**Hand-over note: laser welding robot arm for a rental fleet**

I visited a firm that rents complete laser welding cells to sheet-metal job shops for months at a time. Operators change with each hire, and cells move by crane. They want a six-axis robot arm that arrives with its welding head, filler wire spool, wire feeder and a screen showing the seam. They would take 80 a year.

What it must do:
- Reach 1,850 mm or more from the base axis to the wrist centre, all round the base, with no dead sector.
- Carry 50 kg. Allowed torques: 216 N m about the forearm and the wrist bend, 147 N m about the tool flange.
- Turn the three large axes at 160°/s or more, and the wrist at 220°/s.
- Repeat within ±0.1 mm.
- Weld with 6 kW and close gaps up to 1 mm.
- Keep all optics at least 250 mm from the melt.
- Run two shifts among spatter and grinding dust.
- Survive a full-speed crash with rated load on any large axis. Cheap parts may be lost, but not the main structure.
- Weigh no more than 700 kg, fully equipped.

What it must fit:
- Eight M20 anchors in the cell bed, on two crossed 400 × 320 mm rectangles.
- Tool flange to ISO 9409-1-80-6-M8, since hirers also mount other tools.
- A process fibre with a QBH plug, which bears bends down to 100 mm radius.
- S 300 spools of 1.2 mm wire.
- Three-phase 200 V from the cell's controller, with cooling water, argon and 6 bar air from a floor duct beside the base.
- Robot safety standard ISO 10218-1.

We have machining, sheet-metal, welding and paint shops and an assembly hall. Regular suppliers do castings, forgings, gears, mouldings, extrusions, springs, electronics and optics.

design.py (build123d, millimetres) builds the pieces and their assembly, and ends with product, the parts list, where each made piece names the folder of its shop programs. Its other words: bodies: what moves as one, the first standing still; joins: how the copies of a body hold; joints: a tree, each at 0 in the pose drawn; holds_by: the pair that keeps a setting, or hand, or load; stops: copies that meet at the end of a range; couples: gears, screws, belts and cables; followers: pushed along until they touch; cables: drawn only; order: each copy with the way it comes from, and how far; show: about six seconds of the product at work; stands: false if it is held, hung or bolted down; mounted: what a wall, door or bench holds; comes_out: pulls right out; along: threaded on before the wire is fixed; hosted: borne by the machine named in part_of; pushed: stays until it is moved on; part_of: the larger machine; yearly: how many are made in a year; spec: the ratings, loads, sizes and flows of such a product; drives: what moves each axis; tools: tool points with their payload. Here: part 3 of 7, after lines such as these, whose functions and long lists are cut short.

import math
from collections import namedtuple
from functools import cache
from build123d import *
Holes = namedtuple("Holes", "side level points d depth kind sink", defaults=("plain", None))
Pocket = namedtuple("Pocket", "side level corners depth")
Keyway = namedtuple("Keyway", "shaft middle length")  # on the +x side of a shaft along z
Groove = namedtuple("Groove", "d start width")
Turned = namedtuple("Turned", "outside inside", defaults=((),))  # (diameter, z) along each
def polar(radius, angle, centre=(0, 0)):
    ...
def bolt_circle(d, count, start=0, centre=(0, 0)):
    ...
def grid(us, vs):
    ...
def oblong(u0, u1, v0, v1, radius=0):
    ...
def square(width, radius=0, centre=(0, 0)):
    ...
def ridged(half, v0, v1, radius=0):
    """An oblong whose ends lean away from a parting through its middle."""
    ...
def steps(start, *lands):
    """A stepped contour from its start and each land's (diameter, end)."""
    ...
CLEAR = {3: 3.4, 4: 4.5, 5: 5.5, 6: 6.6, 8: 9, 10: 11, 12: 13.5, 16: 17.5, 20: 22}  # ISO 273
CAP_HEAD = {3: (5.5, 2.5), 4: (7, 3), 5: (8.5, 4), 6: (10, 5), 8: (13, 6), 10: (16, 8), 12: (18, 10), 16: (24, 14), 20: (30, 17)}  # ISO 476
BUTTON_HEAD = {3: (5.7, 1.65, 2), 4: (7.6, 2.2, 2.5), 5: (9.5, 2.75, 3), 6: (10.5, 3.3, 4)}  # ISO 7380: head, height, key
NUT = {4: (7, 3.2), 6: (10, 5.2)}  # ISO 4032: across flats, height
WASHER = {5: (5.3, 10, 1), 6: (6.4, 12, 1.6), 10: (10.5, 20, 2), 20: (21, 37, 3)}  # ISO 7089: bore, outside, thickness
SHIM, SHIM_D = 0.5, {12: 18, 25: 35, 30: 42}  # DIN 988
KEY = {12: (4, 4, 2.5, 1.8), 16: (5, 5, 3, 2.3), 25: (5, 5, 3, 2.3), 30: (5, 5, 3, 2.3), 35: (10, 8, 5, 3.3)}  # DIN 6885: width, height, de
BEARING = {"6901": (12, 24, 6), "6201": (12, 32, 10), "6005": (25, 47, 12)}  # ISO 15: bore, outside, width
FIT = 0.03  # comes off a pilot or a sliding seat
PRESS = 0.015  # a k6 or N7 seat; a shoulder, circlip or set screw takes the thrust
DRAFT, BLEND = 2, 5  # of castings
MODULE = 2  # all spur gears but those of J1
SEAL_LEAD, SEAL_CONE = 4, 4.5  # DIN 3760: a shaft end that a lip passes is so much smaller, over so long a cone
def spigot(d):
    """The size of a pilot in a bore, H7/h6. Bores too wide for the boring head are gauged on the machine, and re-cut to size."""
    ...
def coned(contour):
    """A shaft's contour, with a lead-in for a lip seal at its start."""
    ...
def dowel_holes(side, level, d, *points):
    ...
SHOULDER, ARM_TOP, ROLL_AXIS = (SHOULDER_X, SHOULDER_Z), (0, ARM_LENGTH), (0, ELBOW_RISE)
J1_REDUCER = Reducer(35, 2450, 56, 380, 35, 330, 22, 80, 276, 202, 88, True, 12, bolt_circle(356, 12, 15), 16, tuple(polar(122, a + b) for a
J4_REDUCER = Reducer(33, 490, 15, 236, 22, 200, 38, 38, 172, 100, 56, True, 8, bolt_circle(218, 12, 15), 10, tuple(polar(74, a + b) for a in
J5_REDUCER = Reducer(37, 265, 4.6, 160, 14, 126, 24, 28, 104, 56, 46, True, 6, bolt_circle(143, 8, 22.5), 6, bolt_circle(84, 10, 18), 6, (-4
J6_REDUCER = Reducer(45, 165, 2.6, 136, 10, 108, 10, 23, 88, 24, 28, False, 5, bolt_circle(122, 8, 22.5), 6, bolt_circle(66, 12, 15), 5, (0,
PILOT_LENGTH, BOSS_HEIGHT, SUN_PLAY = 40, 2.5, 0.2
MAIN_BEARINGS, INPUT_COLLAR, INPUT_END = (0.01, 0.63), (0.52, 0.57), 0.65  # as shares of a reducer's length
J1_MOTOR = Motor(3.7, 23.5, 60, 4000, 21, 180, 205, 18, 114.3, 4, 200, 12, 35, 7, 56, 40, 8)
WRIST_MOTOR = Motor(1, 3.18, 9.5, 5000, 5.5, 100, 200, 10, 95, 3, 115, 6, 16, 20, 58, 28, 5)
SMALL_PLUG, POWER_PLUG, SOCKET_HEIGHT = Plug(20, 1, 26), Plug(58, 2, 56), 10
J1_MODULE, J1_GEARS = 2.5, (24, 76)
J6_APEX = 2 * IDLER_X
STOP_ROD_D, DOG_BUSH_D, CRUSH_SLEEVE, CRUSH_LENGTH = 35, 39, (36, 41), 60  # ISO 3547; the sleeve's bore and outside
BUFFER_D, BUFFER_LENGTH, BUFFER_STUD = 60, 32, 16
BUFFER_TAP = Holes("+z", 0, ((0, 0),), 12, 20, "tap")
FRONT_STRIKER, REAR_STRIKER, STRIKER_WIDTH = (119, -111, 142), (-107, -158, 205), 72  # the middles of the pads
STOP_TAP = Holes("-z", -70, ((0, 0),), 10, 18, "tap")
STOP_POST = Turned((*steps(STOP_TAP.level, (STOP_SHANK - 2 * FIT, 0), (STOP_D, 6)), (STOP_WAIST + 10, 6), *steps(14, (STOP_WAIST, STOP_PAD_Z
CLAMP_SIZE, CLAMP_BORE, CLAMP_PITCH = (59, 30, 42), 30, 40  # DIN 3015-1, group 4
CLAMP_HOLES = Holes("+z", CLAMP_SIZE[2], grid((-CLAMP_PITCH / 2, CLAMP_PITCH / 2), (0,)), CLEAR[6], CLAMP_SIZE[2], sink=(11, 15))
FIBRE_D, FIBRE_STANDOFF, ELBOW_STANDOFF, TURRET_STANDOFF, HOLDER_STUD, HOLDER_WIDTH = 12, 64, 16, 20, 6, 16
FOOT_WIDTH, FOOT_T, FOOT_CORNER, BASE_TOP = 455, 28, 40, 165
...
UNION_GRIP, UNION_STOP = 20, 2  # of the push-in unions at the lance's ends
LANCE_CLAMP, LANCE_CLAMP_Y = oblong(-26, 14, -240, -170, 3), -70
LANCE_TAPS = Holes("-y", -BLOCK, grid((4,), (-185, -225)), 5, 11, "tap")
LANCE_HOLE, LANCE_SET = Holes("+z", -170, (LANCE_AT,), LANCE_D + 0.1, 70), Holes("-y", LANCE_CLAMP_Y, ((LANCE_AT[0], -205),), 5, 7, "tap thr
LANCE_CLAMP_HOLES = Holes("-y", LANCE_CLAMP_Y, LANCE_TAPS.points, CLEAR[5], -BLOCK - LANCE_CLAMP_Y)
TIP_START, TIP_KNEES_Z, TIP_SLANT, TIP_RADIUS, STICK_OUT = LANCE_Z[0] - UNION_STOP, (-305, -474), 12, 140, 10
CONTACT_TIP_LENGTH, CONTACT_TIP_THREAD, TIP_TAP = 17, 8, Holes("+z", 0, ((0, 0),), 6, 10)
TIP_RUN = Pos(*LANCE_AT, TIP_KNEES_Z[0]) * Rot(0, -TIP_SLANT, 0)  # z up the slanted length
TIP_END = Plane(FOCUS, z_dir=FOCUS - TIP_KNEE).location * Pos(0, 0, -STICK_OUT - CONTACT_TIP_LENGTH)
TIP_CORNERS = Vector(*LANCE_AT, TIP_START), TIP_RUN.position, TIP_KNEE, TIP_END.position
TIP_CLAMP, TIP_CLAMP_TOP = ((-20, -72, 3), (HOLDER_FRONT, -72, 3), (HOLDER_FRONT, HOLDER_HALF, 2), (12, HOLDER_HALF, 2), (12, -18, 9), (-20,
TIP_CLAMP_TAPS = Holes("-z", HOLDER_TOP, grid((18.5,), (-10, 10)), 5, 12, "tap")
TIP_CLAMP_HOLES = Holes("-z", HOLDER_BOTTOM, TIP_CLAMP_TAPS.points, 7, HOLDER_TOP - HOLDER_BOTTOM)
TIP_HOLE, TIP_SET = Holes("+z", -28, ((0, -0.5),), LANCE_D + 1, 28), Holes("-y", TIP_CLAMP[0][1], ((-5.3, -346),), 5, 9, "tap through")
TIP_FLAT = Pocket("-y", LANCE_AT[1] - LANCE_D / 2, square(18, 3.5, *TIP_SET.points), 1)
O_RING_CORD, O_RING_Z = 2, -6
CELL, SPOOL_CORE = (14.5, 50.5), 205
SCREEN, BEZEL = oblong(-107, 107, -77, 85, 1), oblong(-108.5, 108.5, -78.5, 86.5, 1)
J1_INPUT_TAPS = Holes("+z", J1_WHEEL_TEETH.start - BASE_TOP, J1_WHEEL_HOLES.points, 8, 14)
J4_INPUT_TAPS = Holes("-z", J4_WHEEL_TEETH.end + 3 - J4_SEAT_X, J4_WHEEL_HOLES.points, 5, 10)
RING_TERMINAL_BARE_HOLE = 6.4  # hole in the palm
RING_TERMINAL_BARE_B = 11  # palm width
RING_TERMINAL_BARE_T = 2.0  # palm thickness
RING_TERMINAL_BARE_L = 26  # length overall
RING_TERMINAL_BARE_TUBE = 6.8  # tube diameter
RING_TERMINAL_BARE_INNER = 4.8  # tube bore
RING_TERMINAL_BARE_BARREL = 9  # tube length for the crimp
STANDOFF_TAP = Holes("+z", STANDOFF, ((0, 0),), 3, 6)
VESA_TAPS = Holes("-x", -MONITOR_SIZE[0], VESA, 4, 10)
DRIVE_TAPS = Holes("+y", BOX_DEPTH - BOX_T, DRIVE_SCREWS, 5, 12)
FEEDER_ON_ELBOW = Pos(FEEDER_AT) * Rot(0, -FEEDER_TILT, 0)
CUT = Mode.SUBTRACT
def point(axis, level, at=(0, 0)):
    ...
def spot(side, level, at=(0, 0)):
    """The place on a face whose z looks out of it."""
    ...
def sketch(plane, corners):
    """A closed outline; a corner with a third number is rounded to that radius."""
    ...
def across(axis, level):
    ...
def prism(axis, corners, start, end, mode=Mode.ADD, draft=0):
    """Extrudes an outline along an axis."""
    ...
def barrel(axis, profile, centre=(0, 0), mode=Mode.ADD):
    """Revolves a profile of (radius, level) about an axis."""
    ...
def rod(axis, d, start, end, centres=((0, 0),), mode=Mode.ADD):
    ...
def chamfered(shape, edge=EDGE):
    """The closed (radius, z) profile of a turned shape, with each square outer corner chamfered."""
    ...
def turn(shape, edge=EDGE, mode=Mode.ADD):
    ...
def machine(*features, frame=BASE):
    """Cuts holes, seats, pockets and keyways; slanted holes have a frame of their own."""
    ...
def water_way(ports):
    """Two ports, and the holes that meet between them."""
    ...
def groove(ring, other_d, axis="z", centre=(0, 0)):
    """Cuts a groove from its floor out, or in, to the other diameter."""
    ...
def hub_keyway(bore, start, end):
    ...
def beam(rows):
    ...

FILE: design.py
@cache
def lower_arm_skin():
    with BuildPart() as skin:
        beam(ARM_ROWS)
        prism("y", ridged(200, 0, ARM_ROWS[-1][0] - 1), 0, -300, Mode.INTERSECT)  # draft on the open end
        barrel("y", ARM_HUB)
        fillet(skin.edges(Select.NEW), BLEND + 1)
        beam(ARM_NECK_ROWS)
        barrel("y", ARM_TOP_HUB, ARM_TOP)
        for level, *pad in ARM_PADS:
            prism("y", ridged(*pad, 8), level + 30, level, draft=3)
        for x, *middle in (FRONT_STRIKER, REAR_STRIKER):
            prism("x", square(STRIKER_WIDTH, 14, middle), 0, x, draft=1.5)
    return skin.part


@cache
def lower_arm_room():
    with BuildPart() as room:
        beam(ARM_ROOM_ROWS)
        barrel("y", ARM_HUB_ROOM)
    return room.part


def make_lower_arm():
    with BuildPart() as arm:
        add(lower_arm_skin())
        add(lower_arm_room(), mode=CUT)
        machine(*ARM_SEATS, *ARM_PORTS, J2_CARRIER_HOLES, J3_CARRIER_HOLES, SPOOL_PLATE_TAPS, GUARD_TAPS, GUIDE_ARM_TAPS, ELBOW_BRACKET_TAPS, ARM_CLAMP_TAPS)
        machine(*ARM_DOWELS, *ARM_ZEROS, EYE_FLAT, EYE_TAP)
    return arm.part


@cache
def elbow_housing_skin():
    with BuildPart() as skin:
        prism("x", GEAR_CASE, GEAR_CASE_X, GEAR_CASE_END - 20)
        prism("x", GEAR_CASE, GEAR_CASE_END - 20, GEAR_CASE_END, draft=25)
        barrel("x", ELBOW_BARREL, ROLL_AXIS)
        with BuildPart():
            for y in ELBOW_WEB_Y:
                prism("y", ELBOW_WEB, 0, y, draft=DRAFT)
        fillet(skin.edges(Select.NEW), BLEND)
        for y in (-MOTOR_PLATE_HALF, MOTOR_PLATE_HALF):
            prism("y", GEAR_CASE_RELIEF, y, 0, CUT, 1.2)
        barrel("y", ELBOW_HUB)
        for y in ELBOW_WEB_Y:
            prism("y", ELBOW_LUG, 0, y, draft=DRAFT)
        loft([sketch(across("y", y), corners) for y, corners in ELBOW_BUTTRESS])
        barrel("y", J3_STOP_BOSS, J3_STOP)
        prism("z", ELBOW_PAD, ELBOW_PAD_Z - 45, ELBOW_PAD_Z, draft=3)
        prism("y", SIDE_PAD, *SIDE_PAD_Y, draft=DRAFT)
    return skin.part


def make_elbow_housing():
    with BuildPart() as housing:
        add(elbow_housing_skin())
        prism("x", GEAR_ROOM, GEAR_CASE_X, GEAR_ROOM_END, CUT)
        machine(J3_SEAT, J3_POCKET, J3_CASE_TAPS, *J3_STOP_SEAT, STOP_SCREW_SEAT, *J3_MOTOR_SEATS, J3_MOTOR_TAPS, ELBOW_WELL, *ELBOW_ZEROS)
        machine(J4_SEAT, J4_PASSAGE, J4_CASE_TAPS, GEAR_CASE_TAPS, GEAR_CASE_DOWELS, STAND_TAPS, SUPPORT_TAPS, SIDE_PAD_TAPS, *ELBOW_PORTS)
    return housing.part


@cache
def forearm_skin():
    with BuildPart() as skin:
        barrel("x", FOREARM_TUBE)
        for upright in (True, False):  # four ribs at the root, as two crossed blades
            blades = [((0, high), (half - 3, high - 1, 7), (half + 3, 0), (half - 3, 1 - high, 7), (0, -high), (3 - half, 1 - high, 7), (-3 - half, 0), (3 - half, high - 1, 7)) for _, high, half in FOREARM_RIB_ROWS]
            loft([sketch(across("x", row[0]), blade if upright else [(c[1], c[0], *c[2:]) for c in blade]) for row, blade in zip(FOREARM_RIB_ROWS, blades)])
        prism("z", FOREARM_PAD, 42, FOREARM_PAD_Z, draft=20)
        fillet(skin.edges(Select.NEW), BLEND)
    return skin.part


def make_forearm():
    with BuildPart() as forearm:
        add(forearm_skin())
        barrel("x", FOREARM_ROOM, mode=CUT)
        with BuildSketch(across("x", ROOT_SEAT_X)):
            for a, b in ROOT_SEATS:
                SlotCenterPoint((Vector(a) + Vector(b)) / 2, b, ROOT_SEAT_D)
        extrude(amount=6, mode=CUT)
        machine(*FOREARM_SEATS, J4_CARRIER_HOLES, NECK_HOLES, *FOREARM_DOWELS, FOREARM_ZERO)
    return forearm.part


@cache
def wrist_housing_skin():
    with BuildPart() as skin:
        barrel("y", WRIST_BARREL)
        barrel("x", WRIST_NECK_SHAPE)
        fillet(skin.edges(Select.NEW), BLEND / 2)
    return skin.part


def make_wrist_housing():
    with BuildPart() as housing:
        add(wrist_housing_skin())
        barrel("x", chamfered(Turned(steps(NECK_ROOM[0][1], (NECK_PILOT_D - FIT, 2 - WRIST_NECK)))))
        rod("y", WRIST_ROOM_D, WRIST_COVER_Y, J5_SEAT_Y, mode=CUT)
        barrel("x", NECK_ROOM, mode=CUT)
        machine(*NECK_SEATS, NECK_TAPS, J5_SEAT, J5_CASE_TAPS, WRIST_COVER_SEAT, WRIST_COVER_TAPS, NECK_DOWEL, WRIST_HOUSING_ZERO)
        groove(NECK_GROOVE, 40, "x")
    return housing.part


@cache
def wrist_body_skin():
    with BuildPart() as skin:
        prism("y", SIDE_ARM, SIDE_ARM_Y + 2, SIDE_RIM_Y)
        prism("x", ((SIDE_ARM_Y + 2, 0), (SIDE_ARM_Y + 5, 80), (SIDE_RIM_Y, 80), (SIDE_RIM_Y, -80), (SIDE_ARM_Y + 5, -80)), -80, 160, Mode.INTERSECT)  # draft on the inner face
        rod("y", J5_REDUCER.carrier_d + 14, SIDE_ARM_Y, SIDE_FLOOR_Y)
        prism("y", WRIST_BRIDGE, 20, SIDE_FLOOR_Y)
        barrel("x", J6_HOUSING)
    return skin.part


def make_wrist_body():
    with BuildPart() as body:
        add(wrist_body_skin())
        machine(*SIDE_ROOM, *SIDE_SEATS, IDLER_PIN_HOLE, J5_CARRIER_SEAT, J5_CARRIER_HOLES, SIDE_COVER_TAPS, *J6_SEATS, J6_CASE_TAPS)
        machine(*WRIST_BODY_PORTS, WRIST_BODY_DOWEL, *WRIST_BODY_ZEROS)
        groove(PINION_GROOVE, 30, "y", (J6_APEX, 0))
    return body.part


# ---------------------------------------------------------------- gears and shafts


def tooth_gap(plane, count, module, backlash):
    """The gap between two 20 degree involute teeth, on the plane's x axis."""
    pitch_r, pressure = module * count / 2, math.radians(20)
    base_r, root_r, out_r = pitch_r * math.cos(pressure), pitch_r - 1.25 * module, pitch_r + 1.15 * module
    involute = lambda r: math.tan(math.acos(base_r / r)) - math.acos(base_r / r)
    half_gap = lambda r: math.degrees(math.pi / 2 / count + backlash / 4 / pitch_r + involute(max(r, base_r)) - involute(pitch_r))
    low = max(base_r, root_r)
    with BuildSketch(plane, mode=Mode.PRIVATE) as gap:
        with BuildLine():
            for hand in (1, -1):
                for r0, r1 in ((low, pitch_r), (pitch_r, out_r)):
                    ThreePointArc(*(polar(r, hand * half_gap(r)) for r in (r0, (r0 + r1) / 2, r1)))
                if root_r < low:
                    Line(*(polar(r, hand * half_gap(r)) for r in (root_r, low)))
            for r in (root_r, out_r):
                ThreePointArc(*(polar(r, hand * half_gap(r)) for hand in (-1, 0, 1)))
        make_face()
    return gap.sketch.face()

def cut_teeth(teeth, module=MODULE):
    """Cuts a spur gear's gaps; a tooth points along x."""
    gap = tooth_gap(across("z", teeth.start), teeth.count, module, teeth.backlash)
    extrude([Rot(0, 0, 360 * (k + 0.5) / teeth.count) * gap for k in range(teeth.count)], teeth.end - teeth.start, (0, 0, 1), mode=CUT)


def spur_gear(blank, teeth, module=MODULE, keyed=True, holes=()):
    (bore, start), (_, end) = blank.inside[:2]
    with BuildPart() as gear:
        turn(blank)
        cut_teeth(teeth, module)
        if keyed:
            hub_keyway(bore, start, end)
        machine(*holes)
    return gear.part


def turned(shape, *features, grooves=()):
    with BuildPart() as piece:
        turn(shape)
        for ring in grooves:
            groove(ring, ring.d + 4)
        machine(*features)
    return piece.part


def milled(axis, corners, start, end, *features):
    with BuildPart() as piece:
        prism(axis, corners, start, end)
        machine(*features)
    return piece.part


def make_j1_pinion():
    return spur_gear(J1_PINION, J1_PINION_TEETH, J1_MODULE)


def make_j1_centre_gear():
    return spur_gear(J1_WHEEL, J1_WHEEL_TEETH, J1_MODULE, False, [J1_WHEEL_HOLES])


def make_j4_pinion():
    return spur_gear(J4_PINION, J4_PINION_TEETH)


def make_wrist_pinion():
    return spur_gear(WRIST_PINION, WRIST_PINION_TEETH)


def make_j4_gear():
    return spur_gear(J4_WHEEL, J4_WHEEL_TEETH, keyed=False, holes=[J4_WHEEL_HOLES])


def make_j5_gear():
    return spur_gear(J5_WHEEL, J5_WHEEL_TEETH)


def make_j6_gear():
    return spur_gear(J6_WHEEL, J6_WHEEL_TEETH)


def make_side_gear():
    return spur_gear(SIDE_GEAR, SIDE_TEETH)


def make_idler_gear():
    with BuildPart() as gear:
        add(spur_gear(IDLER_GEAR, SIDE_TEETH, keyed=False))
        groove(IDLER_GROOVE, 30)
    return gear.part


def make_j5_shaft():
    return turned(J5_SHAFT, *J5_SHAFT_KEYS, *NEEDLE_SEATS, grooves=[J5_SHAFT_GROOVE])


def make_j6_shaft():
    return turned(J6_SHAFT, *J6_SHAFT_KEYS, grooves=J6_GROOVES)


def make_spacer():
    return turned(SPACER)


def make_stop_post():
    return turned(STOP_POST, STOP_TAP)


def make_buffer_post():
    return turned(BUFFER_POST, *BUFFER_POST_TAPS, BUFFER_POST_HOLE)


def make_stop_cradle():
    return milled("z", CRADLE, BASE_TOP, CRADLE_TOP, CRADLE_ROOM, CRADLE_HOLES, CRADLE_DOWEL_HOLES, *ROD_SEATS, ROD_SET)


def make_stop_rod():
    return turned(STOP_ROD)


def make_crush_sleeve():
    return ring(*CRUSH_SLEEVE, 0, CRUSH_LENGTH)


def make_stop_dog():
    return milled("x", DOG, ROD_AT[0] - DOG_WIDTH / 2, ROD_AT[0] + DOG_WIDTH / 2, DOG_BORE)


def make_cross_shaft():
    return turned(CROSS_SHAFT, CROSS_KEY, SIDE_KEY, grooves=[CROSS_GROOVE, SIDE_GROOVE])


def make_pinion_shaft():
    return turned(PINION_SHAFT, PINION_KEY, SIDE_KEY, grooves=[SIDE_GROOVE])


def make_idler_pin():
    return turned(IDLER_PIN, grooves=[IDLER_PIN_GROOVE])


def make_cable_pipe():
    return turned(CABLE_PIPE)


def make_large_end_washer():
    return turned(LARGE_END_WASHER)


def make_end_washer():
    return turned(END_WASHER)


def make_motor_plate():
    return milled("x", MOTOR_PLATE, MOTOR_PLATE_X, GEAR_CASE_X, *MOTOR_PLATE_BACK, WRIST_MOTOR_TAPS, MOTOR_PLATE_HOLES, *MOTOR_PLATE_FRONT, *HOOD_TAPS)


def make_wrist_cover():
    return turned(WRIST_COVER, *WRIST_COVER_SEATS, WRIST_COVER_HOLES, WRIST_PORTS)


def make_tool_flange():
    return turned(TOOL_FLANGE, TOOL_TAPS, TOOL_DOWEL, TOOL_FLANGE_HOLES, FLANGE_DOWEL, FLANGE_ZERO)


# ---------------------------------------------------------------- sheet metal


def strip(path, thickness):
    """The section of a bent sheet: one face follows the path, and the metal lies on its left."""
    spots, other = [Vector(*c[:2]) for c in path], []
    runs = [(b - a).normalized() for a, b in zip(spots, spots[1:])]
    for corner, here, before, after in zip(path, spots, runs[:1] + runs, runs + runs[-1:]):
        shift = Vector(0, 0, 1).cross(before + after) * (thickness / (1 + before.dot(after)))
        radius = corner[2] - thickness * math.copysign(1, before.cross(after).Z) if corner[2:] and corner[2] else 0
        other.append(((here + shift).X, (here + shift).Y, radius))
    return (*path, *other[::-1])


def flange(y, thickness, edge, reach, radius):
    """Bends a flange off an edge of a web across y, whose outline runs anticlockwise; y is the web's outer face."""
    a, b = (point("y", y, end) for end in edge)
    outward, up = (b - a).normalized().cross(Vector(0, -1, 0)), Vector(0, math.copysign(1, reach), 0)
    section = strip(((0, 0), (radius + thickness, 0, radius + thickness), (radius + thickness, abs(reach))), thickness)
    extrude(sketch(Plane(a, outward, outward.cross(up)), section), (b - a).length, b - a)


def blank(axis, corners, start, thickness, *holes, taps=()):
    """A flat laser-cut piece; holes: (diameter, centres)."""
    with BuildPart() as piece:
        prism(axis, corners, start, start + thickness)
        for d, centres in holes:
            rod(axis, d, start, start + thickness, centres, CUT)
        machine(*taps)
    return piece.part


def moved(points, origin, angle=0):
    return tuple(polar(math.hypot(u, v), math.degrees(math.atan2(v, u)) + angle, origin) for u, v in points)


def make_connector_plate():
    outside = BASE_BACK - CONNECTOR_PLATE_T
    with BuildPart() as plate:
        add(blank("x", CONNECTOR_PLATE, outside, CONNECTOR_PLATE_T, (CLEAR[5], BASE_PLATE_TAPS.points)))
        with BuildSketch(across("x", outside)):
            with Locations(*CONNECTORS_AT):
                RectangleRounded(*CONNECTOR_CUTOUT, 3)
        extrude(amount=CONNECTOR_PLATE_T, mode=CUT)
        machine(CONNECTOR_TAPS)
    return plate.part


def make_battery_cover():
    return blank("y", BATTERY_COVER, HATCH_Y, CONNECTOR_PLATE_T, (CLEAR[5], HATCH_TAPS.points), taps=(BOARD_TAPS, BATTERY_TAPS))


def make_battery_board():
    return blank("z", oblong(*(s * size / 2 for size in BOARD_SIZE for s in (-1, 1))), 0, BOARD_T, (3.2, BOARD_HOLES))


def make_side_cover():
    return blank("y", SIDE_ARM, SIDE_RIM_Y, SIDE_COVER_T, (CLEAR[4], SIDE_COVER_TAPS.points))


def make_shoulder_cover():
    with BuildPart() as cover:
        prism("y", strip(SHOULDER_COVER, COVER_T), *COVER_Y)
        rod("z", CLEAR[6], COVER_TOP - COVER_T, COVER_TOP, moved(MONITOR_FOOT_HOLES, MONITOR_AT, MONITOR_TURN), CUT)
    return cover.part


def make_shoulder_cover_end():
    with BuildPart() as end:
        add(blank("y", SHOULDER_COVER, COVER_Y[1], COVER_T, (CLEAR[6], COVER_POST_TAPS.points)))
        with BuildSketch(across("y", COVER_Y[1])):
            with Locations(*VENTS):
                SlotOverall(*VENT_SIZE, rotation=VENT_ANGLE)
        extrude(amount=-COVER_T, mode=CUT)
    return end.part


def make_cover_post():
    return turned(COVER_POST, *POST_TAPS, POST_CROSS_HOLE)


def make_monitor_stand():
    back, foot = -MONITOR_SIZE[0], COVER_TOP - MONITOR_AT[2]
    with BuildPart() as stand:
        prism("y", strip(((back - 64, foot), (back, foot, 2.5 * MONITOR_STAND_T), (back, 50)), MONITOR_STAND_T), -48, 48)
        rod("x", CLEAR[4], back - MONITOR_STAND_T, back, VESA, CUT)
        rod("z", CLEAR[6], foot, foot + MONITOR_STAND_T, MONITOR_FOOT_HOLES, CUT)
    return stand.part


def make_motor_hood():
    with BuildPart() as hood:
        prism("y", strip(HOOD, HOOD_T), -MOTOR_PLATE_HALF, MOTOR_PLATE_HALF)
        for (x, y), (edge, z) in ((HOOD_ENTRY, HOOD[0]), (HOOD_EXIT, HOOD[-1])):
            rod("z", GROMMET[1], z - HOOD_T, z + HOOD_T, [(x, y)], CUT)
            prism("z", oblong(x, edge, y - HOOD_SLOT / 2, y + HOOD_SLOT / 2), z - HOOD_T, z + HOOD_T, CUT)
    return hood.part


def make_hood_side():
    outline = ((GEAR_CASE_X - 1, HOOD[0][1], 4), *HOOD[1:-1], (GEAR_CASE_X - 1, HOOD[-1][1], 4))
    return blank("y", outline, 0, HOOD_T, (CLEAR[5], HOOD_TAPS[0].points))


def make_hood_panel():
    return blank("y", HOOD_PANEL, -MOTOR_PLATE_HALF - HOOD_T - HOOD_PANEL_T, HOOD_PANEL_T)


def hat(length, holes):
    with BuildPart() as piece:
        prism("y", strip(SADDLE[::-1], SADDLE_T), -length / 2, length / 2)
        rod("z", CLEAR[6], 0, SADDLE_T, holes, CUT)
    return piece.part


def make_edge_trim():
    """Lies round the arch of a saddle or guard, whose mouth is at y = 0."""
    half, high, radius = (size + TRIM_LIP for size in SADDLE[3])
    with BuildPart() as trim:
        prism("y", strip(((half, TRIM_START), (half, high, radius), (-half, high, radius), (-half, TRIM_START)), SADDLE_T + 2 * TRIM_LIP), -TRIM_DEPTH, TRIM_NOSE)
        prism("y", strip(SADDLE[::-1], SADDLE_T), -TRIM_DEPTH, 0, CUT)
    return trim.part


def make_hose_saddle():
    return hat(SADDLE_LENGTH, SADDLE_HOLES)


def make_hose_guard():
    return hat(GUARD_LENGTH, GUARD_HOLES)


def make_outrigger():
    return blank("z", OUTRIGGER, OUTRIGGER_Z, PLATE_T, (CLEAR[8], OUTRIGGER_TAPS.points), (CLEAR[6], moved(SADDLE_HOLES, OUTRIGGER_SADDLE_AT, OUTRIGGER_SADDLE_TURN)),
                 taps=[PACK_TAP, TURRET_FIBRE_TAP])


def make_elbow_bracket():
    return blank("y", ELBOW_BRACKET, ARM_PAD_Y - PLATE_T, PLATE_T, (CLEAR[6], ELBOW_BRACKET_TAPS.points + moved(GUARD_HOLES, ELBOW_SADDLE_AT, ELBOW_SADDLE_TURN)), (KEY_HOLE_D, [ARM_TOP]))


def make_hose_support():
    with BuildPart() as support:
        prism("y", (*FOOT_EDGE, *SUPPORT_NOSE, *SUPPORT_EDGE, (FOOT_EDGE[0][0], 404, 20)), SUPPORT_Y - BRACKET_T, SUPPORT_Y)
        flange(SUPPORT_Y, BRACKET_T, FOOT_EDGE, -FOOT_REACH, BEND - BRACKET_T)
        flange(SUPPORT_Y, BRACKET_T, SUPPORT_EDGE, -SUPPORT_Y - 58, BEND - BRACKET_T)
        rod("z", CLEAR[8], ELBOW_PAD_Z, ELBOW_PAD_Z + BRACKET_T, SUPPORT_TAPS.points, CUT)
        rod("z", CLEAR[6], SUPPORT_TOP - BRACKET_T, SUPPORT_TOP, moved(SADDLE_HOLES, SUPPORT_SADDLE_AT, 90), CUT)
        rod("y", CLEAR[5], SUPPORT_Y - BRACKET_T, SUPPORT_Y, JUNCTION_TAPS.points, CUT)
    return support.part


# ---------------------------------------------------------------- spool and feeder


def make_spool_plate():
    return blank("y", SPOOL_PLATE, SPOOL_PAD_Y - PLATE_T, PLATE_T, (CLEAR[6], SPOOL_PLATE_TAPS.points), (CLEAR[12], [SPOOL_AT]), taps=[FIBRE_TAPS[0]])


def make_guide_arm():
    return blank("y", GUIDE_ARM, ARM_PAD_Y - PLATE_T, PLATE_T, (CLEAR[6], GUIDE_ARM_TAPS.points), (CLEAR[5], WIRE_GUIDE_TAPS.points), taps=[FIBRE_TAPS[1]])


def make_wire_guide():
    return milled("y", WIRE_GUIDE, WIRE_GUIDE_TAPS.level - WIRE_GUIDE_T, WIRE_GUIDE_TAPS.level, WIRE_GUIDE_TAPS, LINER_HOLE)


def make_feeder_stand():
    shelf = moved(((275, -STAND_BEND), (130, -STAND_BEND)), FEEDER_AT[::2], FEEDER_TILT)
    with BuildPart() as stand:
        prism("y", (*STAND_EDGE, (150, 445, 20), *shelf, (-30, 367, 20)), STAND_Y, STAND_Y + STAND_T)
        flange(STAND_Y, STAND_T, STAND_EDGE, FOOT_REACH + 10, STAND_BEND - STAND_T)
        flange(STAND_Y, STAND_T, shelf, BOX_DEPTH - 10, STAND_BEND - STAND_T)
        rod("z", CLEAR[8], ELBOW_PAD_Z, ELBOW_PAD_Z + STAND_T, STAND_TAPS.points, CUT)
        machine(STAND_CLAMP_TAPS, STAND_SPARE_TAPS, FIBRE_TAPS[2], WATER_TAP)
        with Locations(*(FEEDER_ON_ELBOW * Pos(*foot) for foot in BOX_FEET)):
            Cylinder(CLEAR[6] / 2, 3 * STAND_T, mode=CUT)
    return stand.part


def make_feeder_box():
    back = oblong(2 * BOX_T, BOX_LENGTH - 2 * BOX_T, 2 * BOX_T, BOX_HEIGHT - 2 * BOX_T)
    with BuildPart() as box:
        add(blank("y", back, BOX_DEPTH - BOX_T, BOX_T, (FEED_MOTOR_D + 4, [FEED_ROLL_AT]), (CLEAR[5], DRIVE_SCREWS)))
        for edge in zip(back, back[1:] + back[:1]):
            flange(BOX_DEPTH, BOX_T, edge, -BOX_DEPTH, BOX_T)
        rod("x", LINER_GROMMET[1], 0, BOX_LENGTH, [WIRE_LINE], CUT)
        rod("x", CLEAR[6], BOX_LENGTH - BOX_T, BOX_LENGTH, [BOX_STUD_AT], CUT)
        rod("z", CLEAR[6], 0, BOX_T, BOX_FEET, CUT)
        rod("z", CLEAR[4], BOX_HEIGHT - BOX_T, BOX_HEIGHT, LATCHES, CUT)
    return box.part


def make_feeder_sill():
    return blank("y", oblong(0, BOX_LENGTH, 0, SILL_HEIGHT, 2), -BOX_T, BOX_T)


def make_feeder_door():
    panel = oblong(0, BOX_LENGTH, SILL_HEIGHT + 1, BOX_HEIGHT - BOX_T)
    with BuildPart() as door:
        prism("y", panel, -2 * BOX_T, -BOX_T)
        flange(-2 * BOX_T, BOX_T, panel[2:], 28, BOX_T)
        rod("z", CLEAR[4], BOX_HEIGHT, BOX_HEIGHT + BOX_T, LATCHES, CUT)
    return door.part


# ---------------------------------------------------------------- head


def make_head_adapter():
    return turned(ADAPTER, ADAPTER_HOLES, ADAPTER_TAPS, ADAPTER_DOWEL, SENSOR_DOWEL)


def make_head_bracket():
    return milled("y", HEAD_BRACKET, -BRACKET_HALF, BRACKET_HALF, *BRACKET_TOP_TAPS, BRACKET_HOLES, *BRACKET_DOWELS, SHIELD_TAPS, SWITCH_TAPS)


def make_spatter_shield():
    return blank("x", SHIELD, BRACKET_END, SHIELD_T, (CLEAR[5], SHIELD_TAPS.points))


def make_head_plate():
    return milled("x", HEAD_PLATE, -BLOCK - HEAD_PLATE_T, -BLOCK, HEAD_PLATE_TAPS, HEAD_PLATE_DOWELS, HEAD_PLATE_HOLES)


def make_splitter_block():
    return milled("z", square(2 * BLOCK), *SPLITTER_Z, *SPLITTER_TOP, *SPLITTER_BOTTOM, CAMERA_PORT, CAMERA_TAPS, SPLITTER_BACK_TAPS, *HOUSING_TAPS, CONDUIT_PLATE_TAPS, SPLITTER_SET,
                  SPLITTER_DOWELS, *water_way(SPLITTER_WATER))

def make_drawer_block():
    return milled("z", square(2 * BLOCK), *GLASS_Z, *GLASS_TOP, *GLASS_BOTTOM, DRAWER_SLOT, DRAWER_TAPS, MONITOR_TAPS, GLASS_BACK_TAPS, LANCE_TAPS, GLASS_DOWELS, *water_way(GLASS_WATER))


def make_collimator_barrel():
    return turned(COLLIMATOR, COLLIMATOR_HOLES, *FOCUS_LOCKS)


def make_focus_sleeve():
    return turned(FOCUS_SLEEVE, RECEIVER_TAPS, *CENTRING_TAPS, grooves=[FOCUS_RELIEF])


def make_focus_barrel():
    return turned(FOCUS_BARREL, FOCUS_HOLES)


def make_lens_ring():
    return turned(LENS_RING)


def make_air_knife():
    return milled("z", AIR_KNIFE, KNIFE_BOTTOM, GLASS_Z[0], *KNIFE_HOLES, *KNIFE_WAYS, KNIFE_INLET)


def make_nozzle_holder():
    return milled("y", NOZZLE_HOLDER, -HOLDER_HALF, HOLDER_HALF, *HOLDER_HOLES, TIP_CLAMP_HOLES, GAS_INLET, NOZZLE_SET, *water_way(HOLDER_WATER))


def make_gas_nozzle():
    return turned(GAS_NOZZLE, GAS_HOLE)


def make_nozzle_bush():
    return turned(NOZZLE_BUSH)


def make_beam_tube():
    return ring(*BEAM_TUBE, *BEAM_TUBE_Z)


def make_lance_clamp():
    return milled("y", LANCE_CLAMP, LANCE_CLAMP_Y, -BLOCK, LANCE_CLAMP_HOLES, LANCE_HOLE, LANCE_SET)


def make_wire_lance():
    return ring(LANCE_BORE, LANCE_D, *LANCE_Z)


def make_wire_tip():
    with BuildPart() as tube:
        with BuildLine():
            FilletPolyline(*TIP_CORNERS, radius=TIP_RADIUS)
        with BuildSketch(across("z", TIP_START)):
            with Locations(LANCE_AT):
                Circle(LANCE_D / 2)
                Circle(LANCE_BORE / 2, mode=CUT)
        sweep()
        machine(TIP_FLAT)
        machine(TIP_TAP, frame=TIP_END)
    return tube.part


def make_tip_clamp():
    with BuildPart() as clamp:
        prism("z", TIP_CLAMP, HOLDER_TOP, TIP_CLAMP_TOP)
        machine(TIP_CLAMP_TAPS, TIP_SET)
        machine(TIP_HOLE, frame=TIP_RUN)
    return clamp.part


def make_camera_housing():
    with BuildPart() as housing:
        prism("z", strip(CAMERA_HOUSING, HOUSING_T), *CAMERA_HOUSING_Z)
        rod("y", CLEAR[4], -2 * BLOCK, 2 * BLOCK, HOUSING_TAPS[0].points, CUT)
    return housing.part


def make_conduit_plate():
    return blank("y", CONDUIT_PLATE, CONDUIT_PLATE_Y, CONDUIT_PLATE_T, (CLEAR[6], CONDUIT_PLATE_TAPS.points), (CLEAR[5], CONDUIT_SCREWS), (HOSE_HOLE_D, [HOSE_HOLE_AT]),
                 taps=[HEAD_FIBRE_TAP, FOCUS_COVER_TAPS])


def make_focus_cover():
    with BuildPart() as cover:
        prism("z", strip(FOCUS_COVER, HOUSING_T), *FOCUS_COVER_Z)
        rod("y", CLEAR[4], CONDUIT_PLATE_Y - HOUSING_T, CONDUIT_PLATE_Y, FOCUS_COVER_TAPS.points, CUT)
    return cover.part


# ---------------------------------------------------------------- bought reducers; their discs, pins, cranks and teeth aren't drawn


def level_in(r, share):
    return share * (r.back + r.face) - r.back


def case_bore(r):
    return (r.pilot_d + r.carrier_d) / 2


def groove_d(r):
    """Squeezes the pilot's O-ring by a quarter."""
    return r.pilot_d - 1.5 * O_RING_CORD


def make_reducer_case(r):
    rear = ((r.pilot_d - 6, -PILOT_LENGTH),) if r.back > PILOT_LENGTH else ()
    with BuildPart() as case:
        turn(Turned(steps(-r.back, *rear, (spigot(r.pilot_d), 0), (r.flange_d, r.flange_t), (r.pilot_d, r.face - 2)), steps(-r.back, (case_bore(r), r.face - 5), (r.carrier_d + 0.2, r.face - 2))), 1)
        groove(Groove(groove_d(r), O_RING_Z - 1.4, 2.8), r.pilot_d)
        rod("z", CLEAR[r.case_m], 0, r.flange_t, r.case_bolts, CUT)
    return case.part


def carrier_taps(r):
    return Holes("+z", r.face, r.carrier_bolts, r.carrier_m, 2 * r.carrier_m)


def carrier_dowel(r):
    return dowel_holes("+z", r.face, r.dowel_d, r.dowel_at)


def make_reducer_carrier(r):
    front = r.face + BOSS_HEIGHT
    with BuildPart() as carrier:
        turn(Turned(steps(-r.back, (r.carrier_d, r.face), (spigot(r.boss_d), front))))
        rod("z", r.hole_d, -r.back, front if r.hollow else level_in(r, INPUT_END), mode=CUT)
        rod("z", 0.4 * r.hole_d, -r.back, front if r.back > PILOT_LENGTH else 0, mode=CUT)  # way for the sun gear's screw
        rod("z", r.hole_d + 4.2, *(level_in(r, share) for share in INPUT_COLLAR), mode=CUT)
        rod("z", 0.25 * r.hole_d, -r.back, front if r is J1_REDUCER else level_in(r, 0.5), bolt_circle(r.hole_d, 3), CUT)  # ways for the grease
        machine(carrier_taps(r), carrier_dowel(r))
    return carrier.part


def make_main_bearing(r):
    return ring(r.carrier_d + 0.1, case_bore(r), 0, 0.17 * (r.back + r.face))


def make_j1_input():
    flange_z = J1_WHEEL_TEETH.start - BASE_TOP
    sleeve = Turned(steps(-J1_REDUCER.back, (J1_REDUCER.hole_d - 0.1, flange_z - 16), (120, flange_z), (J1_WHEEL.inside[0][0] - FIT, flange_z + 6)), steps(-J1_REDUCER.back, (PIPE_GUIDE, flange_z + 6)))
    return turned(sleeve, J1_INPUT_TAPS)


def make_input_gear(r, motor_face):
    """The sun gear of J2 or J3, keyed on the motor's shaft; motor_face is measured from the case's mounting face."""
    start = J1_MOTOR.shoulder - motor_face
    with BuildPart() as gear:
        turn(Turned(coned(steps(start, (INPUT_SEAL[0], level_in(r, 0.05)), (r.hole_d - SUN_PLAY, level_in(r, 0.34))))))
        rod("z", J1_MOTOR.shaft_d, start, J1_MOTOR.shaft_end - motor_face + 1, mode=CUT)
        rod("z", CLEAR[J1_MOTOR.end_m], start, 0, mode=CUT)
        hub_keyway(J1_MOTOR.shaft_d, start, J1_MOTOR.shaft_end - motor_face + 1)
    return gear.part


def sun_lands(r, seat, end):
    """A wrist reducer's input, with the collar that its carrier holds."""
    start, stop = (seat + level_in(r, share) for share in INPUT_COLLAR)
    return (r.hole_d - 0.1, start + 0.05), (r.hole_d + 4, stop - 0.05), (r.hole_d - 0.1, end)


def make_j4_input():
    start = J4_WHEEL_TEETH.end - J4_SEAT_X
    return turned(Turned(steps(start, (BEARING["6005"][1] - FIT, start + 3), (90, start + 15), *sun_lands(J4_REDUCER, 0, 30)), steps(start, (40, 30))), J4_INPUT_TAPS)


def make_j5_input():
    return turned(Turned(steps(J5_BEVEL_WHEEL.front, (J5_BEVEL_WHEEL.bore + 3 * PRESS, J5_BEVEL_WHEEL.end + SHIM), *sun_lands(J5_REDUCER, J5_SEAT_Y, SIDE_ARM_Y - 4)), steps(J5_BEVEL_WHEEL.front, (18, SIDE_ARM_Y - 4))), J5_INPUT_KEY)


def make_j6_input():
    return turned(Turned(steps(SMALL_MITRE_START, (SMALL_MITRE_GEAR.bore + PRESS, SMALL_MITRE_GEAR.end + SHIM), *sun_lands(J6_REDUCER, J6_SEAT_X - J6_APEX, 42))), PINION_KEY)


def bevel_tap(b):
    return Holes("-x", -b.hub_d / 2, ((0, b.back + 2.3),), 4, (b.hub_d - b.bore) / 2)


def make_bevel_gear(b):
    """Straight teeth, involute on the back cone, that run to the apex at the origin; a flank lies on the x axis, so that any two mesh as drawn."""
    m, r, z = b.module, b.module * b.teeth / 2, b.module * b.mate / 2
    cone, toe = math.atan2(r, z), 1 - b.width / math.hypot(r, z)
    on_cone = lambda height, share=1: (share * (r + height * math.cos(cone)), share * (z - height * math.sin(cone)))
    inner, outer = on_cone(-1.5 * m, toe), on_cone(-1.5 * m)
    sections = [tooth_gap(Plane((0, 0, share * (z + r * r / z)), (z, 0, -r), (r, 0, z)), b.teeth / math.cos(cone), share * m, BEVEL_BACKLASH) for share in (toe - 0.01, 1.01)]
    with BuildPart() as gear:
        barrel("z", ((0, b.front), (inner[0] - 0.3, b.front), inner, on_cone(m, toe), on_cone(m), outer, (outer[0] - 1, b.back), (b.hub_d / 2, b.back), (b.hub_d / 2, b.end), (0, b.end)))
        cutter = loft(sections, ruled=True, mode=Mode.PRIVATE)
        with PolarLocations(0, b.teeth, 90 / b.teeth):
            add(cutter, mode=CUT)
        turn(Turned(steps(b.front, *b.recess, (b.bore, b.end))), 0, CUT)
        hub_keyway(b.bore, b.recess[-1][1] if b.recess else b.front, b.end)
        rod("x", bevel_tap(b).d, -b.hub_d / 2, 0, bevel_tap(b).points, CUT)
    return gear.part


# ---------------------------------------------------------------- bought motors


def motor_stations(m):
    """Where winding, brake and encoder end, behind the flange."""
    return -0.56 * m.length, -0.8 * m.length, -m.length


def motor_sockets(m):
    """Place and plug of the power and the encoder socket: at the back of a small motor, on the side of a large one."""
    back = motor_stations(m)[1]
    if m is WRIST_MOTOR:
        return [(spot("-z", back, (0, y)), SMALL_PLUG) for y in (-36, 36)]
    return [(spot("+x", 0.46 * m.width, (y, back + z)), plug) for y, z, plug in ((-11, 38, POWER_PLUG), (28, 14, SMALL_PLUG))]


def motor_bearings(m):
    return Pos(0, 0, -m.flange_t), Pos(0, 0, motor_stations(m)[1])


def make_motor_bearing(m):
    return ring(m.shaft_d + 5.1, 2 * m.shaft_d, 0, 6)


def make_motor_case(m):
    winding, back, _ = motor_stations(m)
    half, cut = 0.46 * m.width, (m.circle / 2 - m.m - 1) * math.sqrt(2) - 0.46 * m.width
    with BuildPart() as case:
        prism("z", square(m.width, 0.1 * m.width), -m.flange_t, 0)
        prism("z", [(*corner, 5) for quarter in range(4) for corner in moved(((half, -cut), (half, cut)), (0, 0), 90 * quarter)], back, -m.flange_t)
        turn(Turned(steps(-1, (spigot(m.pilot_d), m.pilot_t))))
        for socket, plug in motor_sockets(m):
            with Locations(socket):
                Cylinder(plug.d / 2, 2 * SOCKET_HEIGHT)
        rod("z", 0.82 * m.width, back + 6, -m.flange_t, mode=CUT)
        rod("z", m.shaft_d + 5.1, back, m.pilot_t, mode=CUT)
        for seat in motor_bearings(m):
            add(seat * make_motor_bearing(m), mode=CUT)
        rod("z", CLEAR[m.m], -m.flange_t, 0, bolt_circle(m.circle, 4, 45), CUT)
    return case.part


def make_motor_stator(m):
    return ring(0.5 * m.width, 0.82 * m.width, motor_stations(m)[0], -m.flange_t - 3)


def make_motor_brake(m):
    return ring(m.shaft_d + 7, 0.82 * m.width, motor_stations(m)[1] + 6, motor_stations(m)[0] - 10)


def make_motor_encoder(m):
    _, back, end = motor_stations(m)
    with BuildPart() as encoder:
        turn(Turned(steps(end, (0.46 * m.width, back))), 3)
        rod("z", m.shaft_d + 6, back - 16, back, mode=CUT)
    return encoder.part


def motor_key(m):
    return Keyway(m.shaft_d, (m.shoulder + m.shaft_end) / 2, m.key)


def shaft_tap(m):
    return Holes("+z", m.shaft_end, ((0, 0),), m.end_m, 2.6 * m.end_m)


def make_motor_rotor(m):
    winding, back, _ = motor_stations(m)
    journal = m.shaft_d + 5
    lands = (journal, winding - 9.7), (0.7 * m.width, winding - 5), (journal, winding), (0.5 * m.width - 2, -m.flange_t - 3), (journal, m.shoulder), (m.shaft_d, m.shaft_end)  # brake disc, magnets, shaft end
    return turned(Turned(steps(back - 14, *lands)), motor_key(m), shaft_tap(m))


def plug_tap(plug):
    return Holes("-z", 1, ((0, 0),), plug.d, SOCKET_HEIGHT - 1)


def make_motor_plug(plug):
    return turned(Turned(steps(1, (plug.d + 4, 16), (plug.d / 2 + 8, plug.height))), plug_tap(plug))


# ---------------------------------------------------------------- standard parts


def ring(bore, outside, start, end):
    with BuildPart() as piece:
        rod("z", outside, start, end)
        rod("z", bore, start, end, mode=CUT)
    return piece.part


def hexagon(across_flats, start, end, mode=Mode.ADD):
    prism("z", bolt_circle(across_flats / math.cos(math.pi / 6), 6), start, end, mode)


@cache
def make_cap_screw(d, length):
    head, key = CAP_HEAD[d]
    with BuildPart() as screw:
        barrel("z", ((0, -length), (0.42 * d, -length), (d / 2, 0.08 * d - length), (d / 2, 0), (head / 2, 0), (head / 2, 0.9 * d), (head / 2 - 0.1 * d, d), (0, d)))
        hexagon(key, 0.45 * d, d, CUT)
    return screw.part


@cache
def make_button_screw(d, length):
    head, high, key = BUTTON_HEAD[d]
    with BuildPart() as screw:
        barrel("z", ((0, -length), (0.42 * d, -length), (d / 2, 0.08 * d - length), (d / 2, 0), (head / 2, 0), (head / 2, 0.15 * high), (0.4 * head, 0.65 * high), (0.24 * head, high), (0, high)))
        hexagon(key, 0.4 * high, high, CUT)
    return screw.part


def make_anchor_bolt():
    return make_cap_screw(20, ANCHOR_GRIP)  # drawn down to the floor


def make_set_screw(d, length):
    with BuildPart() as screw:
        turn(Turned(steps(-length, (d, 0))))
        hexagon(d / 2, -0.4 * d, 0, CUT)
    return screw.part


@cache
def make_nut(d):
    with BuildPart() as nut:
        hexagon(NUT[d][0], 0, NUT[d][1])
        rod("z", d, 0, NUT[d][1], mode=CUT)
    return nut.part


def make_lock_nut():
    """ISO 7040 M6."""
    with BuildPart() as nut:
        add(make_nut(6))
        barrel("z", ((3, NUT[6][1]), (4.7, NUT[6][1]), (4, 7), (3, 7)))
    return nut.part


def make_stud(d, length):
    return turned(Turned(steps(-length, (d, 0))))


def make_dowel(d, length):
    return turned(Turned(steps(0, (d, length))))


def make_washer(d):
    bore, outside, thickness = WASHER[d]
    return ring(bore, outside, 0, thickness)


def make_shim(bore):
    return ring(bore + 0.1, SHIM_D[bore], 0, SHIM)


def make_key(way):
    width, high, deep, _ = KEY[way.shaft]
    return milled("x", oblong(-width / 2, width / 2, -way.length / 2, way.length / 2, width / 2), way.shaft / 2 - deep, way.shaft / 2 - deep + high)


@cache
def make_inner_ring(size):
    bore, outside, width = BEARING[size]
    return turned(Turned(steps(0, (bore + 0.32 * (outside - bore), width)), steps(0, (bore, width))))


@cache
def make_outer_ring(size):
    """With its balls and seals, as one ring."""
    bore, outside, width = BEARING[size]
    land = bore + 0.7 * (outside - bore)
    return turned(Turned(steps(0, (outside, width)), steps(0, (land, 0.4), (bore + 0.32 * (outside - bore) + 0.1, width - 0.4), (land, width))))


def make_needle_cup():
    shaft, outside, width = NEEDLE_BEARING
    return turned(Turned(steps(0, (outside + 2 * PRESS, width)), steps(0, (shaft + 0.2, 2), (NEEDLE_RACE + FIT, width - 2), (shaft + 0.2, width))))


def make_seal_ring():
    width = SEAL_LAND[1] - SEAL_LAND[0]
    return turned(Turned((*steps(0, (NECK_SEAL[0], width - SEAL_CONE)), (NECK_SEAL_END, width)), steps(0, (BEARING["6005"][0], width))))


def make_needle_cage():
    return ring(NEEDLE_BEARING[0] + FIT, NEEDLE_RACE, 2.1, NEEDLE_BEARING[2] - 2.1)


def make_circlip(bore, outside, thickness):
    with BuildPart() as clip:
        add(ring(bore, outside, 0, thickness))
        prism("z", oblong(-1.6, 1.6, -outside, 0), 0, thickness, CUT)
    return clip.part


def make_lip_seal(shaft, outside, width):
    r0, r1 = shaft / 2, outside / 2
    with BuildPart() as seal:
        barrel("z", ((r0 + 1, 0), (r1, 0), (r1, width), (r1 - 1.5, width), (r1 - 1.5, 1.5), (r0 + 3, 1.5), (r0 + 2.5, width - 1), (r0, width - 1), (r0, width - 2)))
    return seal.part


def make_o_ring(bore):
    with BuildPart() as seal:
        Torus((bore + O_RING_CORD) / 2, O_RING_CORD / 2)
    return seal.part


def make_clamp_half():
    """One of two like halves, with the cables' axis along y in its joint face."""
    length, width, height = CLAMP_SIZE
    with BuildPart() as half:
        prism("z", oblong(-length / 2, length / 2, -width / 2, width / 2, 3), 0, height / 2)
        rod("y", CLAMP_BORE, -width, width, mode=CUT)
        machine(CLAMP_HOLES._replace(level=height / 2, depth=height / 2))
    return half.part


def make_ring_terminal_bare_lug():
    end = RING_TERMINAL_BARE_L - RING_TERMINAL_BARE_B / 2
    with BuildPart() as lug:
        with BuildSketch():
            Circle(RING_TERMINAL_BARE_B / 2)
            with Locations((RING_TERMINAL_BARE_B / 4, 0)):
                Rectangle(RING_TERMINAL_BARE_B / 2 + 0.2, RING_TERMINAL_BARE_B)
            Circle(RING_TERMINAL_BARE_HOLE / 2, mode=Mode.SUBTRACT)
        extrude(amount=RING_TERMINAL_BARE_T)
        with BuildSketch(Plane.YZ.offset(RING_TERMINAL_BARE_B / 2)):  # the flat palm opens into the tube
            with Locations((0, RING_TERMINAL_BARE_T / 2)):
                RectangleRounded(RING_TERMINAL_BARE_B, RING_TERMINAL_BARE_T, 0.2 * RING_TERMINAL_BARE_T)
        with BuildSketch(Plane.YZ.offset(end - RING_TERMINAL_BARE_BARREL)):
            with Locations((0, RING_TERMINAL_BARE_TUBE / 2)):
                RectangleRounded(RING_TERMINAL_BARE_TUBE, RING_TERMINAL_BARE_TUBE, RING_TERMINAL_BARE_TUBE / 2 - 0.02)  # as good as round
        loft()
        with BuildSketch(Plane.YZ.offset(end - RING_TERMINAL_BARE_BARREL)):
            with Locations((0, RING_TERMINAL_BARE_TUBE / 2)):
                Circle(RING_TERMINAL_BARE_TUBE / 2)
        extrude(amount=RING_TERMINAL_BARE_BARREL)
        with BuildSketch(Plane.YZ.offset(end)):
            with Locations((0, RING_TERMINAL_BARE_TUBE / 2)):
                Circle(RING_TERMINAL_BARE_INNER / 2)
        extrude(amount=-RING_TERMINAL_BARE_BARREL, mode=Mode.SUBTRACT)
        with Locations((end - RING_TERMINAL_BARE_BARREL + 1.3, 0, RING_TERMINAL_BARE_TUBE)):
            Cylinder(0.8, RING_TERMINAL_BARE_TUBE, mode=Mode.SUBTRACT)  # to see that the wire is home
    return lug.part


def make_liner_union():
    return turned(Turned(steps(-UNION_GRIP, (20, UNION_GRIP + UNION_STOP)), steps(-UNION_GRIP, (LANCE_D, 0), (9, UNION_STOP), (LANCE_D, UNION_GRIP + UNION_STOP))))


def make_grommet(bore, hole, rim, sheet=HOOD_T):
    return turned(Turned(steps(-sheet - 3, (rim, -sheet), (hole, 0), (rim, 3)), steps(-sheet - 3, (bore, 3))))


def make_liner_gland():
    d, _, length = LINER_THREAD
    with BuildPart() as gland:
        turn(Turned(steps(-length, (d, 0), (20, 20))))
        hexagon(22, 0, 8)
        rod("z", LINER_GROMMET[0], -length, 20, mode=CUT)
    return gland.part


def make_liner_nut():
    with BuildPart() as nut:
        hexagon(22, 0, LINER_NUT_T)
        rod("z", LINER_THREAD[0], 0, LINER_NUT_T, mode=CUT)
    return nut.part


def make_buffer():
    return turned(Turned(steps(-BUFFER_STUD, (BUFFER_TAP.d, 0), (BUFFER_D, BUFFER_LENGTH))))


def make_contact_tip():
    return turned(Turned((*steps(-CONTACT_TIP_THREAD, (TIP_TAP.d, 0), (7.5, 5)), (4, CONTACT_TIP_LENGTH)), steps(-CONTACT_TIP_THREAD, (1.3, CONTACT_TIP_LENGTH))))


def make_cable_holder(standoff, bore=FIBRE_D):
    """The cable runs along y."""
    with BuildPart() as holder:
        rod("z", 6, -HOLDER_STUD, 0)
        hexagon(10, 0, standoff)
        rod("y", bore + 10, -HOLDER_WIDTH / 2, HOLDER_WIDTH / 2, [(0, standoff)])
        rod("y", bore, -HOLDER_WIDTH, HOLDER_WIDTH, [(0, standoff)], CUT)
    return holder.part


def make_thumb_screw():
    return turned(Turned(steps(-10, (4, 0), (8, 5), (18, 14))))


def make_push_in_fitting():
    with BuildPart() as fitting:
        turn(Turned(steps(-4, (5, 0), (10, 18)), steps(-4, (2.5, 6), (6, 18))))
    return fitting.part


# ---------------------------------------------------------------- other bought units


def make_base_connector(*pins):
    """pins: diameter, columns and rows of each kind of contact."""
    with BuildPart() as connector:
        add(blank("z", oblong(-21.5, 21.5, -70, 70, 4), 0, 4, (CLEAR[4], CONNECTOR_SCREWS)))
        prism("z", oblong(-21.5, 21.5, -59.5, 59.5, 4), 4, 29)
        rod("x", 7, -28, 28, grid((-32, 32), (18,)))  # pegs for the hood's levers
        prism("z", oblong(-17, 17, -55.5, 55.5, 3), CONNECTOR_TAPS.level - CONNECTOR_BACK, 0)
        prism("z", oblong(-18, 18, -56, 56, 3), 14, 29, CUT)
        for d, columns, rows in pins:
            rod("z", d, 14, 24, grid(columns, rows))
    return connector.part


def make_junction_box():
    with BuildPart() as box:
        prism("y", JUNCTION_BOX, *JUNCTION_Y)
        for side, level, centre, d in GLANDS:
            with Locations(spot(side, level, centre)):
                Cylinder(d / 2, 2 * GLAND_LENGTH)
        machine(JUNCTION_TAPS)
    return box.part


def make_standoff():
    with BuildPart() as standoff:
        hexagon(5.5, 0, STANDOFF)
        rod("z", 3, -CONNECTOR_PLATE_T, 0)
        machine(STANDOFF_TAP)
    return standoff.part


def make_battery_holder():
    with BuildPart() as holder:
        add(blank("z", oblong(-11, 11, -42, 42, 3), 0, 3, (CLEAR[3], BATTERY_SCREWS)))
        prism("z", oblong(-11, 11, -30, 30, 3), 3, 35)
        rod("z", CELL[0], 3, 35, BATTERY_CELLS, CUT)
    return holder.part


def make_monitor():
    depth, width, height = MONITOR_SIZE
    return milled("x", oblong(-width / 2, width / 2, -height / 2, height / 2, 6), -depth, 0, Pocket("+x", 0, BEZEL, 4), VESA_TAPS)


def make_monitor_screen():
    return milled("x", SCREEN, -4, -2)


def make_wire_spool():
    with BuildPart() as spool:
        turn(Turned(steps(0, (SPOOL_D, 6), (SPOOL_CORE, SPOOL_WIDTH - 6), (SPOOL_D, SPOOL_WIDTH)), steps(0, (SPOOL_CORE - 10, SPOOL_WIDTH))), 1.5)
        rod("z", 70, 0, SPOOL_WIDTH)
        with BuildSketch():
            with PolarLocations(SPOOL_CORE / 4, 6):
                Rectangle(SPOOL_CORE / 2 - 4, 12)
        extrude(amount=SPOOL_WIDTH)
        rod("z", 2 * DRIVE_PIN_D, 0, SPOOL_WIDTH, [DRIVE_PIN_AT])
        rod("z", DRIVE_PIN_D + 0.5, 0, SPOOL_WIDTH, [DRIVE_PIN_AT], CUT)
        rod("z", SPOOL_BORE, 0, SPOOL_WIDTH, mode=CUT)
    return spool.part


def make_hub_axle():
    with BuildPart() as axle:
        turn(HUB_AXLE)
        hexagon(19, HUB_AXLE.outside[-1][1], HUB_END + 2)  # sets the brake's spring
        machine(AXLE_TAP)
    return axle.part

def make_brake_hub():
    with BuildPart() as hub:
        turn(BRAKE_HUB)
        rod("z", DRIVE_PIN_D, SPOOL_Z, SPOOL_Z + 20, [DRIVE_PIN_AT])
    return hub.part


def make_wire_drive():
    """A frame with its gear motor, two wire guides, and a sprung lever that carries the pressure roll."""
    (x, z), (y, wire), back = FEED_ROLL_AT, WIRE_LINE, BOX_DEPTH - BOX_T
    with BuildPart() as drive:
        prism("y", oblong(x - 58, x + 58, 68, 182, 8), y + 12, back)
        rod("y", FEED_MOTOR_D, back, FEED_MOTOR_END, [FEED_ROLL_AT])
        for side in (-1, 1):
            prism("y", square(22, 2, (x + side * 42, wire - 3)), y - 9, y + 12)
        rod("y", 30, y - 6, y + 12, [(x, wire + 15.6)])
        prism("y", oblong(x - 50, x + 52, wire + 22, wire + 36, 5), y - 9, y + 12)
        rod("z", 16, wire + 36, wire + 62, [(x + 40, y)])
        rod("x", 3, x - 60, x + 60, [WIRE_LINE], CUT)
        rod("y", 10.1, y + 12, y + 40, [FEED_ROLL_AT], CUT)
        machine(DRIVE_TAPS)
    return drive.part


def make_feed_roll():
    return turned(Turned(steps(-12, (18, -6), (FEED_ROLL_D, 6), (10, 39))))
